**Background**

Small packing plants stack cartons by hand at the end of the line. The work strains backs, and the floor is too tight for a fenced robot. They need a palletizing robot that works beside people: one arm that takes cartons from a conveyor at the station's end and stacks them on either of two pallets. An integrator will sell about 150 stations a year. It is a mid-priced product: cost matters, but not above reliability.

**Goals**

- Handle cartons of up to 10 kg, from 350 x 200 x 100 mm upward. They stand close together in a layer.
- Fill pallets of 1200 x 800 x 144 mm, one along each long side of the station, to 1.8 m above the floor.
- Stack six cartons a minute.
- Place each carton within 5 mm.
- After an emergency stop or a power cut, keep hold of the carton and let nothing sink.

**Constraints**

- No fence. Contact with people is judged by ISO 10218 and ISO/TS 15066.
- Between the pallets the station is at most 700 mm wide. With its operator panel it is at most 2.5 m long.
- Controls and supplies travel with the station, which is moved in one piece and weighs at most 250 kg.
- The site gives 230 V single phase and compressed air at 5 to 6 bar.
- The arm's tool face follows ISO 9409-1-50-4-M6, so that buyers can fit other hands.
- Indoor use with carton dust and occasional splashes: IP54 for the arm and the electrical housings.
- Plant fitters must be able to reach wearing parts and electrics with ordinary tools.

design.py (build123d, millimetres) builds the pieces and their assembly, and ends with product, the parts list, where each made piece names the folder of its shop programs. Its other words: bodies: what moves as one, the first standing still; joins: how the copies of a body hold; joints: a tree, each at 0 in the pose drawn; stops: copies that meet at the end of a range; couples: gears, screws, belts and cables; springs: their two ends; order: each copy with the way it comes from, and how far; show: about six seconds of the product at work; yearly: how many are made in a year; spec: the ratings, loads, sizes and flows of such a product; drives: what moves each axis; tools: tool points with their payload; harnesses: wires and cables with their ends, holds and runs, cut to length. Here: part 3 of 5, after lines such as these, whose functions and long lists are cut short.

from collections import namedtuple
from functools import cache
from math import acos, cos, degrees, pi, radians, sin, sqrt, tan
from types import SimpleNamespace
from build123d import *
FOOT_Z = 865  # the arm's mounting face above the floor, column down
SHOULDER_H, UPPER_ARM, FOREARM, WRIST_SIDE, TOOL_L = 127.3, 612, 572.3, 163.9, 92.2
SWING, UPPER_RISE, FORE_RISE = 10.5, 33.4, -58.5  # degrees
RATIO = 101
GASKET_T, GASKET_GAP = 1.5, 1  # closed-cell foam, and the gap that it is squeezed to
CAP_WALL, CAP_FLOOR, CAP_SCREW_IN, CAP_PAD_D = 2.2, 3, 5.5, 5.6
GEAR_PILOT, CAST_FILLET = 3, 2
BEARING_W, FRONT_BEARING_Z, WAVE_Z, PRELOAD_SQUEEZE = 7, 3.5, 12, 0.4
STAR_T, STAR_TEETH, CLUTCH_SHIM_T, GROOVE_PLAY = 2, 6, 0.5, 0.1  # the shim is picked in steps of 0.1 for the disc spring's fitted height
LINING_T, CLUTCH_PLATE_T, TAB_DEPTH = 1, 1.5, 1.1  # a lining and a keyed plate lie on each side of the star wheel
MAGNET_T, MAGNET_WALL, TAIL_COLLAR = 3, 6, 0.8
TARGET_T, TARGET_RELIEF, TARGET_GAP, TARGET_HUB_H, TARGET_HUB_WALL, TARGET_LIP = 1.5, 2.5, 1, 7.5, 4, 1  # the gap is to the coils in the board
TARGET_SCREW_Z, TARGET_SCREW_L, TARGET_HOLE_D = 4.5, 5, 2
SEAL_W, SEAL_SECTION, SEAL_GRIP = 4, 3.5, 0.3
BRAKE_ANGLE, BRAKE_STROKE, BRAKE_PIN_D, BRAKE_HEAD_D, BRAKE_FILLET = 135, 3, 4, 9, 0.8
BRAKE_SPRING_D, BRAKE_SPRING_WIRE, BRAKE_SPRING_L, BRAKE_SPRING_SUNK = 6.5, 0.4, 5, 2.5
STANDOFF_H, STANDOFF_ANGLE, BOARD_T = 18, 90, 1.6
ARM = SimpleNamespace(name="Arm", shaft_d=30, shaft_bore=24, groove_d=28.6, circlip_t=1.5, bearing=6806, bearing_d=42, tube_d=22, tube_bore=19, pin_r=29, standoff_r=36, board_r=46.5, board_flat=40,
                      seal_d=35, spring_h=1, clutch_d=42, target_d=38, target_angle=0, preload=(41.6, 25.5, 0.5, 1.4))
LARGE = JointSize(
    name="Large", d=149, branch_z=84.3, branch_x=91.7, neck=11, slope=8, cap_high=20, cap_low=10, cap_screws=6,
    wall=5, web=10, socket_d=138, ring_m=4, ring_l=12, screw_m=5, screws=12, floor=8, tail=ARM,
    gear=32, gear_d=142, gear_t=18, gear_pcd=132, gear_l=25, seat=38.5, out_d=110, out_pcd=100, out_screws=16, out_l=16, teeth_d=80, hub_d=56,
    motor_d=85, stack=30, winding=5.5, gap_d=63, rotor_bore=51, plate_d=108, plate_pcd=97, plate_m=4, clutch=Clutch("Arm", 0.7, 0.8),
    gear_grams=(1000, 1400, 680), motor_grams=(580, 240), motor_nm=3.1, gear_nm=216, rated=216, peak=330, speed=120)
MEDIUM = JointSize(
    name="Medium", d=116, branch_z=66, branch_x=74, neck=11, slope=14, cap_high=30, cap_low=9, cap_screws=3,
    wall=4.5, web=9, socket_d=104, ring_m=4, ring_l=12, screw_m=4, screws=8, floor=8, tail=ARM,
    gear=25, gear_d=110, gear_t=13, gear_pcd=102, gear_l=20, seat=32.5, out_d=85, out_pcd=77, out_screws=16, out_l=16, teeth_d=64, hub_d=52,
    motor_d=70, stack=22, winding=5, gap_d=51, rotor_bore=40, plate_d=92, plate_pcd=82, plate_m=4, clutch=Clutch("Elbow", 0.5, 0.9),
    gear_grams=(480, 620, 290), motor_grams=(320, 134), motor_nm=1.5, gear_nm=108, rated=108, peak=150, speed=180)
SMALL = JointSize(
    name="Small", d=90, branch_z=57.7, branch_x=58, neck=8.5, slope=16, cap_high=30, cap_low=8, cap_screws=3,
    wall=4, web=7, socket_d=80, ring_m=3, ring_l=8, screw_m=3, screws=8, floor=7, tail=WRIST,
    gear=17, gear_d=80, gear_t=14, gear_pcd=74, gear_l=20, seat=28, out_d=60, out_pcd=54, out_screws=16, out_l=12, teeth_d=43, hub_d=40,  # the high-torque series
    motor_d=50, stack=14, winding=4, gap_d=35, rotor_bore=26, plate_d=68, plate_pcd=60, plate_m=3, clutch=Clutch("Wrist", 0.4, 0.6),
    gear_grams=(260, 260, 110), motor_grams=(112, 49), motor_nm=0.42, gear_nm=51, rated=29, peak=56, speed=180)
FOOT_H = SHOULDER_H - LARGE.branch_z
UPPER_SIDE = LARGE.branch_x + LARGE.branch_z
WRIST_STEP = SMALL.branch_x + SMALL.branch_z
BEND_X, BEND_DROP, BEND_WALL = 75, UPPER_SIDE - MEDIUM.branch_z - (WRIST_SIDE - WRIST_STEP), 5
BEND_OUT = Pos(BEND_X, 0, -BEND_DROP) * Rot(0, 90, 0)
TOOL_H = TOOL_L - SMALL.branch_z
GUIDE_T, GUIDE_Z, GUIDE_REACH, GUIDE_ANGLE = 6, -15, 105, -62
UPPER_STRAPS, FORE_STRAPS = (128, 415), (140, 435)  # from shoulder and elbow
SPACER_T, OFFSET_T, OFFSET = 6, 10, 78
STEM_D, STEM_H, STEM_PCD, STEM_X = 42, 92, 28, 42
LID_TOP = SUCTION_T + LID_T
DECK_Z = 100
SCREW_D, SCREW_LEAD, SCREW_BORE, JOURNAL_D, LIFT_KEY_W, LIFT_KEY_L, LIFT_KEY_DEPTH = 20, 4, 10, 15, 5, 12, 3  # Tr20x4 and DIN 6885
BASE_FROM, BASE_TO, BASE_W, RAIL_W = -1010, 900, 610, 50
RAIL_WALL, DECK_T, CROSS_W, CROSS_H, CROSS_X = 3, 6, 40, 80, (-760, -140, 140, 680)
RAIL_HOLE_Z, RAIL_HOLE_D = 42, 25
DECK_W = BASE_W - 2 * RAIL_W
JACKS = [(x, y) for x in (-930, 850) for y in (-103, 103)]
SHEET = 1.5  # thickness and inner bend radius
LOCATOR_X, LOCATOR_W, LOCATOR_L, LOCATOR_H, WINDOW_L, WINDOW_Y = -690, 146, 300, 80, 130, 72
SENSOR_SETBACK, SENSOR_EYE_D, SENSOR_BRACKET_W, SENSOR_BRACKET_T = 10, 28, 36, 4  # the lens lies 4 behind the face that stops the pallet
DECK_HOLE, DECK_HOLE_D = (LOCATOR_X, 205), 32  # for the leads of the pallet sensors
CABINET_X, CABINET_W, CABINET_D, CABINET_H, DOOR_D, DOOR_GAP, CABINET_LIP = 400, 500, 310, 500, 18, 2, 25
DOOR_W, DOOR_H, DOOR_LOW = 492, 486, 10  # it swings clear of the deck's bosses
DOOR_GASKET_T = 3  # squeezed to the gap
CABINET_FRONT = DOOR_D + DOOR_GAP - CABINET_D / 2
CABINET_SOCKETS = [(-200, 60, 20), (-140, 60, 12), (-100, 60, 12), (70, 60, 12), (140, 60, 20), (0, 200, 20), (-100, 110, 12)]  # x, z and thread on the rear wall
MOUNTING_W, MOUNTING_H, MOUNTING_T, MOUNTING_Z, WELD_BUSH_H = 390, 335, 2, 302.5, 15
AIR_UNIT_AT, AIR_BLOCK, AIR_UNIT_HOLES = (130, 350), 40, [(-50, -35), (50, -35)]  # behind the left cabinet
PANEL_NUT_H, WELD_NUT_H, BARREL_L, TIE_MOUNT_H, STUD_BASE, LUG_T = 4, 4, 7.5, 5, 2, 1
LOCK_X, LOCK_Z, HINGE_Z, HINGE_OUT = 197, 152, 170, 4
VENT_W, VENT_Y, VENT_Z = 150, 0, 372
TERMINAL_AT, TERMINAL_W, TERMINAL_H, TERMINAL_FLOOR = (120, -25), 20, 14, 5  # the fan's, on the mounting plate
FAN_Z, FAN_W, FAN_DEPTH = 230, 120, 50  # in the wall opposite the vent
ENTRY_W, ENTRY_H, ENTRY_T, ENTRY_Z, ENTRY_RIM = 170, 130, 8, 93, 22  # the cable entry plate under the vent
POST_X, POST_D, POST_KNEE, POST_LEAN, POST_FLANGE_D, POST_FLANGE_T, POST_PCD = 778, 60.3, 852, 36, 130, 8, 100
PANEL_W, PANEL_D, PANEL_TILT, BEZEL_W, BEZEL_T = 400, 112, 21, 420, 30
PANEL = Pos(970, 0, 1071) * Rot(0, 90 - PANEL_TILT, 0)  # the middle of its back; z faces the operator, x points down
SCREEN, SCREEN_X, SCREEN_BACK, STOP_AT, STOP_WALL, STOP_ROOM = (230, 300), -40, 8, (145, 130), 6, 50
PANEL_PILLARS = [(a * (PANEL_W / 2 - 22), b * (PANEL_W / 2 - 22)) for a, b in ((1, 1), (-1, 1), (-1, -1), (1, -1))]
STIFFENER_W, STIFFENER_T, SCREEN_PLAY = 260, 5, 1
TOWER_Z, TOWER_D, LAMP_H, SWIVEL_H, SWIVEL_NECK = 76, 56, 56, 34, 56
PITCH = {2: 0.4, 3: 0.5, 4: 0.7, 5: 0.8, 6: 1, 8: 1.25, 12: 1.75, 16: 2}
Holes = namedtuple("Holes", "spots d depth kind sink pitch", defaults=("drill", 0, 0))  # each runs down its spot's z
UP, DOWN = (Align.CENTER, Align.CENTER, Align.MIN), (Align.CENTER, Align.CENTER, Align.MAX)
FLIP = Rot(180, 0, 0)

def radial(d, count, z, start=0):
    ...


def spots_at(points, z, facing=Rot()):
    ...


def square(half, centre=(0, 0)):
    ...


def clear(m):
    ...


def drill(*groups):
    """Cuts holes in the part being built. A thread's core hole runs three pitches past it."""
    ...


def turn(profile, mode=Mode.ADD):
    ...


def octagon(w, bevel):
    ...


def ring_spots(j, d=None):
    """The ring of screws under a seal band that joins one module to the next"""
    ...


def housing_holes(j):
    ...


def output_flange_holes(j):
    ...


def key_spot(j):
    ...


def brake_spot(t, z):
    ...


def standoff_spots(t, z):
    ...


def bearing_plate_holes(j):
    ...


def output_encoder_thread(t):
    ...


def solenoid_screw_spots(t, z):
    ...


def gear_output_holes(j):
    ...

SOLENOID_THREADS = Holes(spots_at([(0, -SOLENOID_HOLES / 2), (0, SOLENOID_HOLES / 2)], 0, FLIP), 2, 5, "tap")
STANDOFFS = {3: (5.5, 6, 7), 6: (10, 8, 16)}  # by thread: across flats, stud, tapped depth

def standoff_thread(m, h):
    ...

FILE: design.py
JACK_PROFILE = [(14, -24), (40, -24, 1), (40, 0), (62, 0), (62, 3), (44, 7), (14, 7)]
JACK_HOLES = [Holes([Pos(0, 0, 7)], 16, 31.2, "tap")]


def make_jack_boss():
    with BuildPart() as boss:
        turn(JACK_PROFILE)
        drill(*JACK_HOLES)
    return boss.part


def make_levelling_foot():
    with BuildPart() as foot:
        turn([(0, 0), (80, 0), (80, 6), (30, 18), (16, 18), (16, DECK_Z + 3, 1), (0, DECK_Z + 3)])
        hex_socket(8, DECK_Z + 3, 8)
    return foot.part


def make_tray(w, h, depth):
    """A sheet on z = 0 with its four edges folded up; the corners meet edge to edge for welding."""
    with BuildPart() as tray:
        for plane, across, along in ((Plane.XZ, w, h), (Plane.YZ, h, w)):
            with BuildSketch(plane):
                with Locations((0, depth)):
                    RectangleRounded(across, 2 * depth, 2 * SHEET)
                    RectangleRounded(across - 2 * SHEET, 2 * depth - 2 * SHEET, SHEET, mode=Mode.SUBTRACT)
                    Rectangle(across, depth, align=(Align.CENTER, Align.MIN), mode=Mode.SUBTRACT)
            extrude(amount=along / 2 - 2 * SHEET, both=True)
            with BuildSketch(plane):
                with Locations(*[(side * (across - SHEET) / 2, depth) for side in (-1, 1)]):
                    Rectangle(SHEET, depth - 3 * SHEET, align=(Align.CENTER, Align.MAX))
            extrude(amount=along / 2 - SHEET - 0.2, both=True)
    return tray.part


def locator_cuts():
    with BuildSketch() as cuts:
        with Locations((0, -WINDOW_Y)):
            RectangleRounded(LOCATOR_W - 40, WINDOW_L - 24, 5)
            with GridLocations(LOCATOR_W - 26, WINDOW_L - 10, 2, 2):
                Circle(1.6)
    return cuts.sketch


def pallet_sensor_spot(side):
    return Pos(-side * LOCATOR_W / 2, -WINDOW_Y, 35) * Rot(0, -side * 90, 0)


def locator_holes(side):
    return [Holes([pallet_sensor_spot(side)], SENSOR_EYE_D, SHEET + 0.5), Holes([Pos(0, -LOCATOR_L / 2, LOCATOR_H - RAIL_HOLE_Z) * Rot(90, 0, 0)], RAIL_HOLE_D + 10, SHEET + 0.5)]


def make_pallet_locator(side):
    """Drawn open side up; it lies on the floor the other way round."""
    with BuildPart() as locator:
        add(make_tray(LOCATOR_W, LOCATOR_L, LOCATOR_H))
        extrude(locator_cuts(), SHEET, mode=Mode.SUBTRACT)
        drill(*locator_holes(side))
    return locator.part


def make_sensor_bracket():
    with BuildPart() as bracket:
        with BuildSketch():
            Circle(SENSOR_BRACKET_W / 2)
            Rectangle(SENSOR_BRACKET_W, LOCATOR_L / 2 - SHEET - WINDOW_Y, align=(Align.CENTER, Align.MAX))
        extrude(amount=SENSOR_BRACKET_T)
        Hole(9.15)
    return bracket.part


def make_locator_window():
    with BuildPart() as window:
        with BuildSketch():
            RectangleRounded(LOCATOR_W - 12, WINDOW_L + 4, 4)
            with GridLocations(LOCATOR_W - 26, WINDOW_L - 10, 2, 2):
                Circle(1.6, mode=Mode.SUBTRACT)
        extrude(amount=2)
    return window.part


def socket_spot(x, z):
    return Pos(x, CABINET_D / 2, z) * Rot(-90, 0, 0)


VENT, ENTRY = (Pos(-CABINET_W / 2, VENT_Y, z) * Rot(0, -90, 0) for z in (VENT_Z, ENTRY_Z))
FAN = Pos(CABINET_W / 2, VENT_Y, FAN_Z) * Rot(0, 90, 0)
ENTRY_SCREWS = [(a * (ENTRY_H - ENTRY_RIM) / 2, b * (ENTRY_W - ENTRY_RIM) / 2) for a, b in square(1)]
MOUNTING = socket_spot(0, MOUNTING_Z) * FLIP * Pos(0, 0, SHEET)
MOUNTING_SCREWS = [(a * (MOUNTING_W / 2 - 20), b * (MOUNTING_H / 2 - 20)) for a, b in square(1)]


def make_cabinet_shell():
    """Back and sides in one sheet, with a lip at each side of the door."""
    depth = CABINET_D / 2 - CABINET_FRONT
    with BuildPart() as shell:
        with BuildSketch(Plane.XY.offset(SHEET)):
            with Locations((0, CABINET_FRONT + depth / 2)):
                RectangleRounded(CABINET_W, depth, 2 * SHEET)
                RectangleRounded(CABINET_W - 2 * SHEET, depth - 2 * SHEET, SHEET, mode=Mode.SUBTRACT)
            with Locations((0, CABINET_FRONT)):
                Rectangle(CABINET_W - 2 * CABINET_LIP, 10, mode=Mode.SUBTRACT)
        extrude(amount=CABINET_H - 2 * SHEET)
        with Locations(VENT, FAN):
            Box(VENT_W - 25, VENT_W - 25, 10, mode=Mode.SUBTRACT)
        with Locations(ENTRY):
            Box(ENTRY_H - 2 * ENTRY_RIM, ENTRY_W - 2 * ENTRY_RIM, 10, mode=Mode.SUBTRACT)
        drill(*[Holes([socket_spot(x, z)], d + 0.3, 3) for x, z, d in CABINET_SOCKETS], Holes([ENTRY * s for s in spots_at(ENTRY_SCREWS, 0)], clear(5), 3))
    return shell.part


def make_cabinet_end(bolts=()):
    depth = CABINET_D / 2 - CABINET_FRONT
    with BuildPart() as plate:
        with BuildSketch():
            with Locations((0, CABINET_FRONT + depth / 2)):
                RectangleRounded(CABINET_W, depth, 2 * SHEET)
        extrude(amount=SHEET)
        if bolts:
            drill(Holes(spots_at(bolts, SHEET), clear(6), 2))
    return plate.part


def make_cabinet_sill():
    """Between the lips, above and below the opening, so that the gasket has a seat all round"""
    with BuildPart() as sill:
        Box(CABINET_W - 2 * CABINET_LIP, CABINET_LIP - SHEET, SHEET, align=UP)
    return sill.part


def door_cuts():
    with BuildSketch() as cuts:
        with Locations((LOCK_X, LOCK_Z), (LOCK_X, -LOCK_Z)):
            Circle(11.2)
    return cuts.sketch


def make_cabinet_door():
    with BuildPart() as door:
        add(make_tray(DOOR_W, DOOR_H, DOOR_D))
        extrude(door_cuts(), SHEET, mode=Mode.SUBTRACT)
    return door.part


def make_door_gasket():
    with BuildPart() as gasket:
        with BuildSketch():
            RectangleRounded(DOOR_W + 3, DOOR_H + 3, 3)
            RectangleRounded(DOOR_W - 17, DOOR_H - 17, 3, mode=Mode.SUBTRACT)
        extrude(amount=DOOR_GASKET_T)
    return gasket.part


def make_fixed_hinge_leaf():
    """Two knuckles and the pin; x points away from the cabinet's side, y toward its front."""
    with BuildPart() as leaf:
        with BuildSketch():
            with Locations((1 - HINGE_OUT, -9.6)):
                Rectangle(2, 16.8)
            Circle(3)
        extrude(amount=25, both=True)
        Box(10, 8, 26.2, mode=Mode.SUBTRACT)
        Cylinder(1.5, 50)
    return leaf.part


def make_door_hinge_leaf():
    door = -HINGE_OUT - (CABINET_W - DOOR_W) / 2
    with BuildPart() as leaf:
        with BuildSketch():
            Polygon((0, 2.8), (door + 2, 8), (door + 2, 16), (door, 16), (door, 7), (-1.5, 1.5), align=None)
            Circle(3)
            Circle(1.55, mode=Mode.SUBTRACT)
        extrude(amount=13, both=True)
    return leaf.part


LOCK_REACH = DOOR_D + DOOR_GAP + SHEET
LOCK_THREAD = Holes([Pos(0, 0, -LOCK_REACH) * FLIP], 6, 10)


def make_door_lock():
    with BuildPart() as lock:
        with BuildSketch():
            RectangleRounded(30, 36, 4)
        extrude(amount=4, taper=10)
        Cylinder(11, LOCK_REACH - 0.1, align=DOWN)
        turn([(0, 4), (16, 4), (16, -1), (12.1, -1), (12.1, -LOCK_REACH), (0, -LOCK_REACH)], Mode.SUBTRACT)
    return lock.part


def make_lock_spindle():
    with BuildPart() as spindle:
        turn([(0, -LOCK_REACH), (12, -LOCK_REACH), (12, -1), (15.8, -1), (15.8, 1), (7, 1), (7, 4, 0.5), (0, 4)])
        with Locations((0, 0, 1)):
            Box(12, 2, 2.5, align=UP)  # the two bits
        drill(LOCK_THREAD)
    return spindle.part


def make_lock_tongue():
    with BuildPart() as tongue:
        with BuildSketch(Plane.YZ.offset(15)):
            Polygon((-5, 0), (5, 0), (11, 1.6), (11, 3), (-11, 3), (-11, 1.6), align=None)  # its ramps draw the door onto the gasket
        extrude(amount=25, both=True)
        Hole(clear(6) / 2)
    return tongue.part


def make_earth_stud():
    with BuildPart() as stud:
        turn([(0, 0), (14, 0), (14, STUD_BASE), (6, STUD_BASE), (6, 11, 0.5), (0, 11)])
    return stud.part


def make_grommet(hole, wall):
    with BuildPart() as grommet:
        turn([(hole - 4, -wall - 1.5, 0.5), (hole + 2, -wall - 1.5, 1), (hole + 2, -wall), (hole, -wall), (hole, 0), (hole + 5, 0), (hole + 5, 2, 1), (hole - 4, 2, 0.5)])
    return grommet.part


def make_vent():
    with BuildPart() as vent:
        with BuildSketch():
            RectangleRounded(VENT_W, VENT_W, 6)
        extrude(amount=14, taper=8)
        Box(VENT_W - 25.2, VENT_W - 25.2, 12, align=DOWN)
        with Locations((0, 0, -SHEET)):
            Box(VENT_W - 24, 20, 2, align=DOWN)  # catches
        with Locations((0, 0, 14)):
            with GridLocations(11, 0, 12, 1):
                Box(6, VENT_W - 16, 16, mode=Mode.SUBTRACT)
    return vent.part


def make_filter_fan():
    with BuildPart() as fan:
        add(make_vent())
        Box(FAN_W, FAN_W, FAN_DEPTH, align=DOWN)
        turn([(45, -FAN_DEPTH), (FAN_W - 4, -FAN_DEPTH), (FAN_W - 4, -12), (45, -12)], Mode.SUBTRACT)
    return fan.part


def make_entry_plate():
    """Its membranes are pierced for the leads that the site brings."""
    with BuildPart() as plate:
        with BuildSketch():
            RectangleRounded(ENTRY_H, ENTRY_W, 12)
        extrude(amount=ENTRY_T)
        fillet(plate.edges().group_by(Axis.Z)[-1], 2)
        with Locations((0, 0, ENTRY_T)):
            with GridLocations(28, 30, 3, 4):
                Cone(8, 11, ENTRY_T - 2, align=DOWN, mode=Mode.SUBTRACT)
        drill(Holes(spots_at(ENTRY_SCREWS, ENTRY_T), clear(5), ENTRY_T + 0.5))
    return plate.part

TERMINAL_HOLE = Holes(spots_at([TERMINAL_AT], MOUNTING_T), 3, MOUNTING_T + 0.2, "tap")


def mounting_plate_outline():
    with BuildSketch() as shape:
        RectangleRounded(MOUNTING_W, MOUNTING_H, 6)
        with Locations((0, -MOUNTING_H / 2)):
            SlotOverall(200, 70, rotation=90, mode=Mode.SUBTRACT)
        with Locations(*MOUNTING_SCREWS):
            Circle(3.5, mode=Mode.SUBTRACT)
    return shape.sketch


def make_mounting_plate():
    """It carries the supplies, breakers and controller; its notch leaves the link's socket free"""
    with BuildPart() as plate:
        extrude(mounting_plate_outline(), MOUNTING_T)
        drill(TERMINAL_HOLE)
    return plate.part


def make_terminal_block():
    with BuildPart() as block:
        Box(TERMINAL_W, TERMINAL_W, TERMINAL_H, align=UP)
        with Locations((0, 0, TERMINAL_H)):
            CounterBoreHole(clear(3) / 2, 3.25, TERMINAL_H - TERMINAL_FLOOR)
    return block.part


BUSH_THREAD = Holes([Pos(0, 0, WELD_BUSH_H)], 6, WELD_BUSH_H - 3)


def make_weld_bush():
    with BuildPart() as bush:
        Cylinder(6, WELD_BUSH_H, align=UP)
        drill(BUSH_THREAD)
    return bush.part


AIR_OUTLET = Pos(AIR_BLOCK, 0, MOUNTING_T + AIR_BLOCK / 2) * Rot(0, 90, 0)


def make_air_unit():
    """On its wall bracket, with y down: the plug for the plant's hose, the shut-off valve, and the filter-regulator with its gauge"""
    middle = AIR_OUTLET.position.Z
    with BuildPart() as unit:
        with Locations((0, -12)):
            Box(3 * AIR_BLOCK, 70, MOUNTING_T, align=UP)
        with Locations((0, 0, middle)):
            Box(2 * AIR_BLOCK, AIR_BLOCK, AIR_BLOCK)
            Cylinder(6, AIR_BLOCK + 30, rotation=(0, -90, 0), align=UP)
        for side, turned, d, reach in ((-1, 90, 30, 45), (-1, -90, 14, 45), (1, 90, 32, 65), (1, -90, 34, 95)):  # knob, silencer, knob, bowl
            with Locations((side * AIR_BLOCK / 2, 0, middle)):
                Cylinder(d / 2, reach, rotation=(turned, 0, 0), align=UP)
        with Locations((AIR_BLOCK / 2, 0, MOUNTING_T + AIR_BLOCK)):
            Cylinder(18, 14, align=UP)
        drill(Holes([AIR_OUTLET], 7.2, 2 * AIR_BLOCK + 31), Holes(spots_at(AIR_UNIT_HOLES, MOUNTING_T), clear(6), MOUNTING_T + 0.5))
    return unit.part


def make_panel_fitting(d, length, wall=SHEET):
    """A socket or sensor whose threaded barrel passes through a wall."""
    with BuildPart() as fitting:
        turn([(0, -wall - BARREL_L), (d, -wall - BARREL_L), (d, length, 0.6), (0, length)])
        add(make_panel_nut(d))
    return fitting.part


def make_panel_nut(d):
    with BuildPart() as nut:
        with BuildSketch():
            RegularPolygon(d / 2 + 2.5, 6, major_radius=False)
            Circle(d / 2, mode=Mode.SUBTRACT)
        extrude(amount=PANEL_NUT_H)
    return nut.part


def make_gland(bore):
    with BuildPart() as gland:
        turn([(bore, -5), (16, -5), (16, 0), (16, 7), (18.5, 7), (18.5, 20), (13, 25), (bore, 25)])
        with BuildSketch():
            RegularPolygon(9.5, 6, major_radius=False, rotation=30)
        extrude(amount=3.5)
    return gland.part


def make_post_flange():
    with BuildPart() as flange:
        with BuildSketch():
            Circle(POST_FLANGE_D / 2)
            Circle(10, mode=Mode.SUBTRACT)
            with PolarLocations(POST_PCD / 2, 4, 45):
                Circle(clear(6) / 2, mode=Mode.SUBTRACT)
        extrude(amount=POST_FLANGE_T)
    return flange.part


KNEE = Pos(POST_X, 0, POST_KNEE) * Rot(0, POST_LEAN, 0)
POST_L = POST_KNEE - DECK_Z - POST_FLANGE_T
NECK_MITRE = 90 - PANEL_TILT - POST_LEAN
NECK_L = -Plane(PANEL).to_local_coords(KNEE.position).Z / cos(radians(NECK_MITRE))
NECK_ON_PANEL = Plane(PANEL).to_local_coords((KNEE * Pos(0, 0, NECK_L)).position).X
POST_OUTLET = radial(POST_D, 1, 60, 90)[0]
POST_HOLES = [Holes([POST_OUTLET], 20, 6)]
GROMMETS = {"Rail grommet": (RAIL_HOLE_D, RAIL_WALL), "Deck grommet": (DECK_HOLE_D, DECK_T), "Post grommet": (POST_HOLES[0].d, 4.3)}  # hole and groove


def make_mitred_tube(length, start, end, holes=()):
    with BuildPart() as tube:
        with BuildSketch(Plane.XY.offset(-POST_D)):
            Circle(POST_D / 2)
            Circle(POST_D / 2 - 2, mode=Mode.SUBTRACT)
        extrude(amount=length + 2 * POST_D)
        split(bisect_by=Plane(Rot(0, start, 0)), keep=Keep.TOP)
        split(bisect_by=Plane(Pos(0, 0, length) * Rot(0, end, 0)), keep=Keep.BOTTOM)
        drill(*holes)
    return tube.part


def make_post():
    return make_mitred_tube(POST_L, 0, POST_LEAN / 2, POST_HOLES)


def make_post_neck():
    return make_mitred_tube(NECK_L, -POST_LEAN / 2, NECK_MITRE)


def panel_cuts():
    with BuildSketch() as cuts:
        with Locations((NECK_ON_PANEL, 0)):
            Circle(24)
        with Locations(*PANEL_PILLARS):
            Circle(clear(5) / 2)
    return cuts.sketch


def make_panel_stiffener():
    """It carries a push on the panel from the thin back into the neck"""
    with BuildPart() as plate:
        with BuildSketch():
            RectangleRounded(STIFFENER_W, STIFFENER_W, 20)
            with Locations((NECK_ON_PANEL, 0)):
                Circle(26, mode=Mode.SUBTRACT)
        extrude(amount=STIFFENER_T)
    return plate.part


TOWER_FOOT = Pos(-PANEL_W / 2, 0, TOWER_Z) * Rot(0, -90, 0)
PANEL_HOLES = [Holes([TOWER_FOOT], 20.3, SHEET + 0.5)]


def make_panel_box():
    with BuildPart() as box:
        add(make_tray(PANEL_W, PANEL_W, PANEL_D - DOOR_GAP))
        extrude(panel_cuts(), SHEET, mode=Mode.SUBTRACT)
        drill(*PANEL_HOLES)
    return box.part


BEZEL_HOLES = [Holes(spots_at(PANEL_PILLARS, 0, FLIP), clear(5), BEZEL_T + 0.5), Holes(spots_at([STOP_AT], 0, FLIP), 22.5, BEZEL_T + 0.5)]


def screen_window():
    with BuildSketch() as window:
        with Locations((SCREEN_X, 0)):
            RectangleRounded(SCREEN[0] + SCREEN_PLAY, SCREEN[1] + SCREEN_PLAY, 9)
    return window.sketch


def make_panel_gasket():
    with BuildPart() as gasket:
        with BuildSketch():
            RectangleRounded(PANEL_W + 8, PANEL_W + 8, 6)
            Polygon(*octagon(PANEL_W - 12, 50), align=None, mode=Mode.SUBTRACT)
            with Locations(*PANEL_PILLARS):
                Circle(5.8, mode=Mode.SUBTRACT)  # its corners hang on the pillars
        extrude(amount=DOOR_GASKET_T)
    return gasket.part


def make_panel_bezel():
    with BuildPart() as bezel:
        with BuildSketch():
            RectangleRounded(BEZEL_W, BEZEL_W, 16)
        extrude(amount=BEZEL_T)
        fillet(bezel.edges().group_by(Axis.Z)[-1], 6)
        extrude(screen_window(), BEZEL_T, mode=Mode.SUBTRACT)
        drill(*BEZEL_HOLES, Holes(spots_at([STOP_AT], 0, FLIP), STOP_ROOM, BEZEL_T - STOP_WALL))  # the button clamps a wall of 6 at most
    return bezel.part


PILLAR_THREADS = Holes([Pos(0, 0, PANEL_D - SHEET), FLIP], 5, 14)


def make_panel_pillar():
    with BuildPart() as pillar:
        with BuildSketch():
            RegularPolygon(5, 6, major_radius=False)
        extrude(amount=PANEL_D - SHEET)
        drill(PILLAR_THREADS)
    return pillar.part


SCREEN_THREADS = Holes([Pos(x, side * (SCREEN[1] / 2 - 8), -BEZEL_T - SCREEN_BACK) * Rot(0, 0, 90 * side) * FLIP for x in (-80, 80) for side in (-1, 1)], 4, 8)


def make_touch_panel():
    with BuildPart() as screen:
        with BuildSketch():
            RectangleRounded(SCREEN[0] + 16, SCREEN[1] + 16, 10)
        extrude(amount=3)
        with BuildSketch():
            RectangleRounded(*SCREEN, 9)
        extrude(amount=-BEZEL_T - SCREEN_BACK)
        drill(SCREEN_THREADS)
    return screen.part


def make_screen_claw():
    with BuildPart() as claw:
        with Locations((8, 0)):
            Box(30, 16, 3, align=UP)
        with Locations((20, 0)):
            Box(6, 16, SCREEN_BACK, align=DOWN)
        Hole(clear(4) / 2)
    return claw.part


def make_stop_button():
    with BuildPart() as button:
        turn([(0, -BEZEL_T - 25), (22, -BEZEL_T - 25), (22, 0), (30, 0), (30, 6), (20, 6), (20, 12), (40, 12, 1), (40, 20, 3), (0, 22)])
    return button.part


def make_tower_swivel():
    with BuildPart() as swivel:
        with Locations((0, 0, SWIVEL_H)):
            Cylinder(26, 36, rotation=(90, 0, 0))
        fillet(swivel.edges().filter_by(GeomType.CIRCLE), 4)
        turn([(0, -10), (20, -10), (20, 0), (50, 0), (50, 8, 2), (30, 12), (0, 12)])
        with Locations((0, 0, SWIVEL_H)):
            Cylinder(6, 42, rotation=(90, 0, 0))  # head and nut of its pivot screw
            with Locations(Rot(0, PANEL_TILT, 0)):
                Cylinder(11, SWIVEL_NECK, align=UP)
                with Locations((0, 0, SWIVEL_NECK)):
                    Cylinder(15, 24, align=DOWN)  # the stem's collar
    return swivel.part


def make_tower_module(d, h):
    with BuildPart() as module:
        turn([(0, 0), (d, 0, 1), (d, h, 1), (0, h)])
    return module.part


# ================================================================ standard parts
def hex_socket(across, z, depth):
    with BuildSketch(Plane.XY.offset(z)) as socket:
        RegularPolygon(across / 2, 6, major_radius=False)
    extrude(socket.sketch, -depth, mode=Mode.SUBTRACT)


@cache
def make_screw(standard, m, length):
    shank = [(0, -length), (m, -length, 0.1 * m)]
    head_d = {2: 3.8, 3: 5.5, 4: 7, 5: 8.5, 6: 10, 8: 13}[m]
    head, top, key = {"ISO4762": ([(m, 0), (head_d, 0), (head_d, m, 0.1 * m)], m, 0.8 * m),
                      "ISO7380": ([(m, 0), (1.9 * m if m < 6 else 10.5, 0), (1.7 * m, 0.25 * m), (m, 0.55 * m)], 0.55 * m, 0.65 * m),
                      "ISO10642": ([(m, -0.62 * m), (2.24 * m, 0)], 0, 0.65 * m),
                      "ISO4026": ([(m, 0)], 0, 0.5 * m)}[standard]
    with BuildPart() as screw:
        turn([*shank, *head, (0, top)])
        hex_socket(round(2 * key) / 2, top, 0.45 * m)
    return screw.part


def make_pin(d, length):
    with BuildPart() as pin:
        turn([(0, 0), (d, 0, 0.4), (d, length, 0.4), (0, length)])
    return pin.part


def make_nut(m, across, h):
    with BuildPart() as nut:
        with BuildSketch():
            RegularPolygon(across / 2, 6, major_radius=False)
            Circle(m / 2, mode=Mode.SUBTRACT)
        extrude(amount=h)
    return nut.part


def make_rivet():
    with BuildPart() as rivet:
        turn([(0, -5), (5, -5, 0.6), (5, -3.5), (3, -3.5), (3, 0), (5.2, 0), (5.2, 1.5, 1), (0, 1.5)])
    return rivet.part


def make_insert():
    with BuildPart() as insert:
        turn([(4, -8), (5, -8), (5, 0), (4, 0)])
    return insert.part


X, Y, Z = Vector(1, 0, 0), Vector(0, 1, 0), Vector(0, 0, 1)
SIDE, REACH = (-X).rotate(Axis.Z, SWING), (-Y).rotate(Axis.Z, SWING)
ALONG_UPPER, ALONG_FORE = (REACH * cos(radians(a)) + Z * sin(radians(a)) for a in (UPPER_RISE, FORE_RISE))
SHOULDER_AT = Z * (FOOT_Z + SHOULDER_H)
ELBOW_AT = SHOULDER_AT + ALONG_UPPER * UPPER_ARM + SIDE * (UPPER_SIDE - MEDIUM.branch_z)
WRIST_AT = SHOULDER_AT + ALONG_UPPER * UPPER_ARM + ALONG_FORE * FOREARM + SIDE * WRIST_SIDE

Joint = namedtuple("Joint", "name size frame housing output")  # the last two: the links that carry its housing and its output
JOINTS = [
    Joint("base", LARGE, Plane(Z * (FOOT_Z + FOOT_H), SIDE, Z).location, "shoulder link", "inner section"),
    Joint("shoulder", LARGE, Plane(SHOULDER_AT + SIDE * LARGE.branch_x, ALONG_UPPER, SIDE).location, "upper arm", "shoulder link"),
    Joint("elbow", MEDIUM, Plane(ELBOW_AT, -ALONG_UPPER, SIDE).location, "upper arm", "forearm"),
    Joint("wrist 1", SMALL, Plane(WRIST_AT - SIDE * SMALL.branch_x, -ALONG_FORE, -SIDE).location, "forearm", "wrist link 1"),
    Joint("wrist 2", SMALL, Plane(WRIST_AT + REACH * SMALL.branch_z, -SIDE, -REACH).location, "wrist link 1", "wrist link 2"),
    Joint("wrist 3", SMALL, Plane(WRIST_AT + REACH * WRIST_STEP - Z * SMALL.branch_z, -REACH, Z).location, "wrist link 2", "hand"),
]
FOOT = Pos(JOINTS[0].frame.position)
BEND = Plane(ELBOW_AT, ALONG_FORE, SIDE).location
TOOL = Pos(JOINTS[5].frame.position)
BRANCHES = [joint.frame * joint.size.branch for joint in JOINTS]
OUTPUTS = [FOOT, BRANCHES[0], BEND, BRANCHES[4], BRANCHES[5], TOOL]  # the socket that each output flange sits in
OFFSET_PLATE = TOOL * Pos(0, 0, -TOOL_H - SPACER_T - OFFSET_T)
GRIP = OFFSET_PLATE * Pos(-OFFSET - STEM_X, 0, -STEM_H - LID_TOP)
GUIDE = TOOL * Pos(0, 0, GUIDE_Z) * Rot(0, 0, GUIDE_ANGLE)
UPPER_CLIPS = [BRANCHES[1] * Pos(0, 0, s - LARGE.branch_x) * Rot(0, 0, 112) for s in UPPER_STRAPS]
FORE_CLIPS = [BEND * BEND_OUT * Pos(0, 0, s - BEND_X) * Rot(0, 0, turn) for s, turn in zip(FORE_STRAPS, (55, 85))]
CABINETS = [Pos(side * CABINET_X, 0, DECK_Z) for side in (-1, 1)]
AIR_UNIT = CABINETS[0] * socket_spot(*AIR_UNIT_AT) * Pos(0, 0, WELD_BUSH_H)
LOCATORS = [Pos(LOCATOR_X, side * (BASE_W + LOCATOR_L) / 2, LOCATOR_H) * Rot(0, 0, 90 + 90 * side) * FLIP for side in (-1, 1)]
PALLET_SENSORS = [at * pallet_sensor_spot(side) * Pos(0, 0, -SENSOR_SETBACK) for at, side in zip(LOCATORS, (-1, 1))]

# ================================================================ parts list, places and order of assembly
# Every screw into metal, and each levelling foot, gets medium threadlocker; those that bear on plastic are only drawn snug.
PIECES, PLACES, BODIES, JOINS = {}, {}, {"frame": []}, []
ALUMINIUM, STAINLESS, ACETAL, BRIGHT, BRUSHED = "aluminium 6061-T6", "stainless steel 304", "acetal (POM)", "aluminium", "stainless steel"
BLUE, BLACK, WHITE, GREY = "#2b24b0 plastic", "black plastic", "white plastic", "#9a9da3 plastic"


def made(name, material, finish, **more):
    PIECES[name] = {"folder": name.lower().replace(" ", "_"), "material": material, "finish": finish, **more}
    return name


def bought(name, what, material, finish, grams, **more):
    PIECES[name] = {"bought": what, "material": material, "finish": finish, "grams": grams, **more}
    return name


def standard(name, what):
    PIECES[name] = {"bought": what}
    return name


def put(name, body, *places):
    """Places copies of a piece on a body, and gives their names."""
    known = PLACES.setdefault(name, [])
    names = [f"{name}-{len(known) + k + 1}" for k in range(len(places))]
    known += places
    BODIES.setdefault(body, []).extend(names)
    return names


def join(these, others, how):
    JOINS.extend([a, b, how] for a in these for b in others)
    return these


def way(frame, x=0, y=0, z=0):
    return list((frame * Pos(x, y, z)).position - frame.position)


def point(frame, x=0, y=0, z=0):
    return list((frame * Pos(x, y, z)).position)


def step(names, side, travel):
    return {"put": names, "from": list(side), "travel": travel}


def group(name, steps, side, travel):
    return [{"group": name, "steps": steps}, step(["@" + name], side, travel)]


def screwed(kind, body, spots, lift=0, beyond=10):
    """The steps that drive screws of one kind, such as "Cap screw M4x12", into these spots."""
    head, size = kind.split(" screw ")
    standard(kind, {"Cap": "ISO4762", "Button": "ISO7380", "Countersunk": "ISO10642", "Set": "ISO4026"}[head] + " " + size)
    by_way = {}
    for name, spot in zip(put(kind, body, *[s * Pos(0, 0, lift) for s in spots]), spots):
        by_way.setdefault(tuple(round(v, 6) for v in way(spot, z=1)), []).append(name)
    return [step(names, side, int(size.split("x")[1]) + beyond) for side, names in by_way.items()]


def on(frame, holes):
    return [frame * s for s in holes.spots]


def threads(holes):
    return [{"male": False, "d": holes.d, "pitch": PITCH[holes.d], "from": point(s), "to": point(s, z=-holes.depth)} for s in holes.spots]


def stud(d, pitch, start, end):
    return [{"male": True, "d": d, "pitch": pitch, "from": [0, 0, start], "to": [0, 0, end]}]


def through_wall(name, at, d, wall=SHEET, with_it=(), body="frame"):
    """The steps that fit a socket, lock or button through a wall, and its nut behind."""
    pitch = 1 if d < 20 else 1.5
    PIECES[name]["threads"] = stud(d, pitch, 0, -wall - 7)
    nut = bought(f"Panel nut M{d}", f"panel nut M{d} x {pitch}", "brass", "nickel", 0.35 * d, threads=[{**stud(d, pitch, 0, PANEL_NUT_H)[0], "male": False}])
    return [step(put(name, body, at) + list(with_it), way(at, z=1), 60), step(put(nut, body, at * Pos(0, 0, -wall - PANEL_NUT_H)), way(at, z=-1), 55)]


def inserts(body, spots, piece):
    names = join(put(standard("Insert", "INSERT M4x8"), body, *spots), piece, "press")  # knurled, and set hot
    return [step([name], way(spot, z=1), 15) for name, spot in zip(names, spots)]


def standoff(m, h):
    material, grams = ("brass", 0.2 * h) if m == 3 else ("steel", 0.65 * h)
    return bought(f"Standoff M{m}x{h}", f"hexagon standoff M{m} x {h}, male and female", material, "nickel", grams, threads=stud(m, PITCH[m], 0, -STANDOFFS[m][1]) + threads(standoff_thread(m, h)))


def bearing(number, inner_body, outer_body, at):
    names = [f"Bearing {number} {ring} ring" for ring in ("inner", "outer")]
    own = {6806: ("thin section bearing 30 x 42 x 7, radial, 2.9 kN", 9, 17), 3202: ("double row angular contact bearing 15 x 35 x 15.9, sealed, 11 kN", 22, 44)}
    for k, name in enumerate(names, 1):
        if number in own:
            bought(name, own[number][0], "bearing steel", "bright steel", own[number][k])
        else:
            standard(name, f"BEARING {number}")
    return put(names[0], inner_body, at), put(names[1], outer_body, at)


def grommets(name, spots):
    hole, wall = GROMMETS[name]
    names = put(bought(name, f"grommet for a {hole} mm hole, groove {wall}", "rubber EPDM", "black rubber", 0.1 * hole), "frame", *spots)
    return [step([copy], way(spot, z=1), wall + 4) for copy, spot in zip(names, spots)]


def circlip(t):
    return bought(f"Circlip {t.shaft_d}", f"external circlip DIN 471, {t.shaft_d} x {t.circlip_t}", "spring steel", "blackened steel", 2, flexible=True)


def seal_band(j, body, socket):
    band = put(made(f"{j.name} seal band", "rubber NBR", "black rubber"), body, socket * Pos(0, 0, -j.neck))
    return {"put": band, "in_place": "opened"}


def ring_screws(j, body, socket):
    return [*screwed(f"Countersunk screw M{j.ring_m}x{j.ring_l}", body, [socket * s for s in ring_spots(j)]), seal_band(j, body, socket)]


HINGES, DRIVES, COUPLES, STOPS, SPRINGS = [], [], [], [], []


def joint_module(joint, out):
    """One joint from its housing to its encoder ring, built on the bench."""
    j, t, at, name, link = joint.size, joint.size.tail, joint.frame, joint.name, joint.housing
    spinning, star, pin_body, back, front = f"{name} rotor", f"{name} star wheel", f"{name} brake pin", way(at, z=1), way(at, z=-1)
    gear = f"strain wave reducer, hollow unit {j.gear} with sealed crossed roller bearing, {RATIO} to 1, mean torque to {j.gear_nm} N m"
    motor = f"frameless torque motor {j.motor_d} x {j.stack}, bore {j.rotor_bore}, {j.motor_nm} N m, 48 V"
    lock = "locking solenoid 12 V, 1.5 W, stroke 3, 2 N on a pulse of 48 V, with hardened pin"

    housing = put(made(f"{j.name} housing", "aluminium A356", "#77776e paint"), link, at)
    stator = join(put(bought(f"{j.name} stator", motor, "laminated silicon steel and copper", "copper", j.motor_grams[0]), link, at * Pos(0, 0, j.stack_z)), housing, "glue")
    hat = put(bought(f"{j.name} flexspline", gear, "alloy steel", "grey steel", j.gear_grams[0]), link, at)
    seal = join(put(bought(f"{t.name} shaft seal", f"radial shaft seal {t.seal_d} x {t.seal_d + 2 * SEAL_SECTION:g} x {SEAL_W}", "rubber NBR", "black rubber", 3), link, at * Pos(0, 0, j.seat + GEAR_PILOT - SEAL_W)), hat, "press")
    ring = put(bought(f"{j.name} gear output", gear, "bearing steel", "bright steel", j.gear_grams[1], threads=threads(gear_output_holes(j))), joint.output, out)
    wave = put(bought(f"{j.name} wave generator", gear, "bearing steel", "bright steel", j.gear_grams[2]), spinning, at)
    flange = put(made(f"{j.name} output flange", ALUMINIUM, BRIGHT), joint.output, out)
    tube = join(put(made(f"{j.name} cable tube", ALUMINIUM, BRIGHT), joint.output, at), flange, "glue")
    shaft = put(made(f"{j.name} motor shaft", "steel C45", "blackened steel"), spinning, at)
    rotor = join(put(bought(f"{j.name} rotor", motor, "steel ring with neodymium magnets", "nickel", j.motor_grams[1]), spinning, at * Pos(0, 0, j.stack_z - 2)), shaft, "glue")
    key = put(bought("Parallel key", "parallel key DIN 6885 A 3 x 3 x 10", "steel C45", "bright steel", 0.7), spinning, at * key_spot(j))
    join(wave, shaft, "glue")  # retaining compound; the key carries the torque
    near, far = bearing(t.bearing, spinning, joint.output, at * Pos(0, 0, FRONT_BEARING_Z)), bearing(t.bearing, spinning, link, at * Pos(0, 0, j.rear_bearing_z))
    preload = put(bought(f"{t.name} preload spring", "bearing preload disc spring {} x {} x {}, free {}".format(*t.preload), "spring steel", "steel", 3.3 if t is ARM else 1.5, flexible=True), joint.output, at * Pos(0, 0, FRONT_BEARING_Z))
    plate = put(made(f"{j.name} bearing plate", ALUMINIUM, BRIGHT), link, at)
    bush = put(made(f"{t.name} tail bush", ACETAL, WHITE), spinning, at * Pos(0, 0, j.shaft_top))
    join(near[0] + far[0] + bush, shaft, "press")
    join(far[1], plate, "glue")  # retaining compound; the front bearing floats
    spacer = put(made(f"{t.name} clutch spacer", ALUMINIUM, BRIGHT), spinning, at * Pos(0, 0, j.rear_bearing_z + BEARING_W))
    plates = put(made(f"{t.name} clutch plate", "steel C45", "blackened steel"), spinning, *[at * Pos(0, 0, z) for z in (j.clutch_z, j.clutch_top - CLUTCH_PLATE_T)])
    lining = bought(f"{t.name} friction ring", f"friction lining for slip clutches, {t.clutch_d} x {t.shaft_d}.4 x {LINING_T}, dry, 0.3 to 0.4", "phenolic laminate", "#5a4a3a plastic", 1.2 if t is ARM else 0.5)
    linings = put(lining, spinning, *[at * Pos(0, 0, z) for z in (j.star_z - LINING_T, j.star_z + STAR_T)])
    wheel = put(made(f"{t.name} star wheel", "steel C45", "blackened steel"), star, at * Pos(0, 0, j.star_z))
    disc = put(bought(f"{j.clutch.name} clutch spring", f"disc spring {t.shaft_d + 9} x {t.shaft_d}.4 x {j.clutch.t}, free {j.clutch.t + j.clutch.cone:g}", "spring steel", "steel", round(0.14 * t.shaft_d * j.clutch.t, 1), flexible=True), spinning, at * Pos(0, 0, j.clutch_top))
    shim = put(bought(f"{t.name} clutch shim", f"shim ring DIN 988, {t.shaft_d} x {t.clutch_d} x {CLUTCH_SHIM_T}", "spring steel", "steel", 2.6 if t is ARM else 1.2), spinning, at * Pos(0, 0, j.circlip_z - CLUTCH_SHIM_T))
    magnet = bought(f"{t.name} motor encoder ring", f"ring magnet {t.shaft_d + 2 * MAGNET_WALL} x {t.shaft_d} x {MAGNET_T}, N42SH, magnetised across", "neodymium", "nickel", 0.5 * t.shaft_d)
    clutch = [spacer, plates[:1], linings[:1], wheel, linings[1:], plates[1:], disc, shim, join(put(circlip(t), spinning, at * Pos(0, 0, j.circlip_z)), shaft, "snap"),
              join(put(magnet, spinning, at * Pos(0, 0, j.shaft_top + TAIL_COLLAR - MAGNET_T)), shaft, "glue")]
    posts = put(standoff(3, STANDOFF_H), link, *[at * s for s in standoff_spots(t, j.plate_top)])
    seat = at * brake_spot(t, j.plate_top)
    spring = put(made("Brake spring", STAINLESS, BRUSHED), link, seat * Pos(0, 0, -BRAKE_SPRING_SUNK))
    board = put(made(f"{t.name} drive board", "FR4", "green"), link, at * Pos(0, 0, j.board_z))
    solenoid = put(bought("Brake solenoid", lock, "steel and copper", "zinc steel", 20, threads=threads(SOLENOID_THREADS)), link, at * brake_spot(t, j.board_z + BOARD_T))
    pin = put(bought("Brake pin", lock, "hardened steel", "bright steel", 6.5), pin_body, seat)
    hub = at * j.target
    target = put(made(f"{t.name} output encoder ring", ALUMINIUM, BRIGHT), joint.output, hub)
    cone = bought("Cone screw", f"set screw with cone point ISO 4027, M3 x {TARGET_SCREW_L}", "steel", "blackened steel", 0.2, threads=stud(3, PITCH[3], 0, 1.25 - TARGET_SCREW_L))
    wedge = put(cone, joint.output, on(hub, output_encoder_thread(t))[0] * Pos(0, 0, 0.225))
    mouth = join(put(made(f"{t.name} wire bush", ACETAL, WHITE), joint.output, at * Pos(0, 0, j.tube_top + TARGET_LIP)), tube + target, "press")
    steps = [
        {"put": housing}, step(stator, front, 90), step(hat + ring + wave, front, 60), step(seal, back, 130),
        *screwed(f"Cap screw M{j.screw_m}x{j.gear_l}", link, on(at, housing_holes(j)["gear"]), j.gear_t),
        *group(f"{name} shaft", [{"put": shaft}, step(rotor, back, 80), step(far[0] + far[1], back, 40), step(bush, back, 15), step(key, way(at, x=1), 10)], back, 180),
        step(near[0] + near[1], front, 20),
        step(plate, back, 110), *screwed(f"Cap screw M{j.plate_m}x{4 * j.plate_m}", link, on(at, bearing_plate_holes(j)[0])),
        *group(f"{name} output", [{"put": flange}, step(tube, front, 130), step(preload, back, 130)], front, 140),
        *screwed(f"Cap screw M{j.screw_m}x{j.out_l}", joint.output, on(out, output_flange_holes(j)[0])),
        *[step(names, back, 90) for names in (*clutch, posts, spring)],
        *group(f"{name} board", [{"put": board}, step(solenoid + pin, back, 45), *screwed("Cap screw M2x6", link, [at * s for s in solenoid_screw_spots(t, j.board_z)])], back, 100),
        *screwed("Cap screw M3x5", link, [at * s for s in standoff_spots(t, j.board_z + BOARD_T)]), step(target, back, 60), step(wedge, way(hub, x=1), TARGET_SCREW_L + 1), step(mouth, back, 20)]

    rim = at * j.rim
    gasket = put(made(f"{j.name} cap gasket", "foam", "black rubber"), link, rim)
    cap = put(made(f"{j.name} cap", "PP", "#b4cde4 plastic"), link, rim * Pos(0, 0, GASKET_GAP))
    closing = [step(gasket, way(rim, z=1), 50), step(cap, way(rim, z=1), 50), *screwed("Button screw M3x10", link, on(at, housing_holes(j)["cap"]), GASKET_GAP + CAP_FLOOR)]
    slider = put(made(f"{j.name} sliding ring", ACETAL, WHITE), joint.output, out * Pos(0, 0, GASKET_GAP))
    steps += [step(slider, front, 30), step(put(made(f"{j.name} foam ring", "foam", "black rubber"), joint.output, out), front, 30)]

    outward = j is LARGE  # the first two joints stand on their outputs, the others carry theirs
    parent, child = (joint.output, link) if outward else (link, joint.output)
    HINGES.extend([
        {"name": name, "type": "hinge", "on": parent, "moves": child, "at": point(at), "axis": back, "range": AXIS_RANGE[name]},
        {"name": spinning, "type": "hinge", "on": link, "moves": spinning, "at": point(at), "axis": back},
        {"name": f"{name} slip clutch", "type": "hinge", "on": spinning, "moves": star, "at": point(at), "axis": back, "holds_by": linings[1:] + wheel},
        {"name": f"{name} brake", "type": "slide", "on": link, "moves": pin_body, "at": point(seat), "axis": back, "range": [0, BRAKE_STROKE]}])
    COUPLES.append({"follows": spinning, "drive": name, "ratio": -RATIO if outward else RATIO, "between": wave + ring, "unit": True})
    DRIVES.extend([{"joint": name, "by": stator + rotor, "rated": j.rated, "peak": j.peak, "speed": j.speed, "brake": True},
                   {"joint": f"{name} brake", "by": solenoid + pin, "rated": 2, "peak": 4, "speed": 100}])  # no axis: the coil pulls the pin clear, the spring sets it between the teeth
    STOPS.extend({"joint": f"{name} brake", "at": end, "between": pin + solenoid} for end in (0, BRAKE_STROKE))
    SPRINGS.append({"copy": spring[0], "from": [link, point(seat, z=-BRAKE_SPRING_SUNK)], "to": [pin_body, point(seat, z=BRAKE_SPRING_L - BRAKE_SPRING_SUNK)]})
    return SimpleNamespace(steps=steps, closing=closing, housing=housing, stator=stator[0], board=board[0], solenoid=solenoid[0], tube=tube[0], wedge=wedge[0], back=back, front=front)


AXIS_RANGE = {joint.name: [-360, 360] for joint in JOINTS}
ELBOW_STRAIGHT, ELBOW_FOLD = UPPER_RISE - FORE_RISE, 168  # the module turns 360 each way; the range ends where the wrist meets the shoulder
AXIS_RANGE["elbow"] = [ELBOW_STRAIGHT - ELBOW_FOLD, ELBOW_STRAIGHT + ELBOW_FOLD]
MODULES = [joint_module(joint, out) for joint, out in zip(JOINTS, OUTPUTS)]


def base_steps():
    deck = put(made("Deck", STAINLESS, BRUSHED), "frame", Pos(0, 0, DECK_Z - DECK_T))
    cross = put(made("Cross rail", STAINLESS, BRUSHED), "frame", *[Pos(x, -DECK_W / 2, DECK_Z - DECK_T - CROSS_H / 2) * Rot(0, 0, 90) for x in CROSS_X])
    rails = put(made("Side rail", STAINLESS, BRUSHED), "frame", *[Pos(BASE_FROM, side * (BASE_W - RAIL_W) / 2, DECK_Z / 2) for side in (-1, 1)])
    bosses = put(made("Jack boss", STAINLESS, BRUSHED), "frame", *spots_at(JACKS, DECK_Z))
    feet = put(bought("Levelling foot", "levelling foot M16 x 85, 80 mm pad", STAINLESS, BRUSHED, 420, threads=stud(16, 2, 18, DECK_Z + 3)), "frame", *spots_at(JACKS, 0))
    locators = [put(made(f"{name} pallet locator", STAINLESS, BRUSHED), "frame", at)[0] for name, at in zip(("Front", "Rear"), LOCATORS)]
    join(cross + bosses, deck, "weld")  # TIG, as are all welds here
    join(cross, rails, "weld")
    steps = [{"put": deck}, step(cross, -Z, 30), step(rails[:1], -Y, 30), step(rails[1:], Y, 30), step(bosses, Z, 40)]
    for locator, rail, side, at in zip(locators, rails, (-Y, Y), PALLET_SENSORS):
        bracket = join(put(made("Sensor bracket", STAINLESS, BRUSHED), "frame", at * Pos(0, 0, -SENSOR_BRACKET_T)), [locator], "weld")
        steps += [step(join([locator], [rail], "weld"), side, 30), step(bracket, -Z, 70)]
    steps.append(step(feet, -Z, 110))  # the rails stand on the floor; the feet only take up its unevenness
    walls = [Pos(LOCATOR_X, side * y, RAIL_HOLE_Z) * Rot(-90 * side * out, 0, 0) for side in (-1, 1) for y, out in ((BASE_W / 2, 1), (DECK_W / 2, -1))]
    steps += grommets("Rail grommet", walls) + grommets("Deck grommet", [Pos(*DECK_HOLE, DECK_Z)])
    panes = [at * Pos(0, -WINDOW_Y, SHEET) for at in LOCATORS]
    rivets = [at * s * Pos(0, 0, -SHEET) * FLIP for at in panes for s in GridLocations(LOCATOR_W - 26, WINDOW_L - 10, 2, 2)]
    steps += [*[{"put": put(made("Locator window", "PC", "clear"), "frame", at), "path": [way(at, z=5), way(at, y=100), way(at, z=85)]} for at in panes],
              step(put(standard("Rivet", "RIVET 3x3.5"), "frame", *rivets), Z, 20)]
    for at in PALLET_SENSORS:
        steps += through_wall(bought("Pallet sensor", "photoelectric sensor M18, 24 V, short body", "PBT", BLACK, 10), at, 18, SENSOR_BRACKET_T)
    return [{"group": "base frame", "steps": steps}, {"put": ["@base frame"]}]


WASHERS = {"Washer M5": (5.3, 10, 1), "Large washer M6": (6.4, 18, 1.6), "Large washer M8": (8.4, 24, 2)}  # bore, diameter and thickness


def end_screw(m, body, spot, shaft):
    """The steps that screw a large washer on a shaft's end, with thread locker, as the shafts turn both ways."""
    name = bought(f"Large washer M{m}", f"large washer ISO 7093, M{m}", "steel", "zinc steel", round(m**3 / 80, 1))
    steps = [step(put(name, body, spot), way(spot, z=1), 15), *screwed(f"Cap screw M{m}x{2 * m}", body, [spot], WASHERS[name][2])]
    join(steps[1]["put"], shaft, "glue")
    return steps


def lift_key(body, spot):
    name = bought("Lift key", f"parallel key DIN 6885 A {LIFT_KEY_W} x {LIFT_KEY_W} x {LIFT_KEY_L}", "steel C45", "bright steel", 2.1)
    return step(put(name, body, spot), way(spot, z=1), 6)
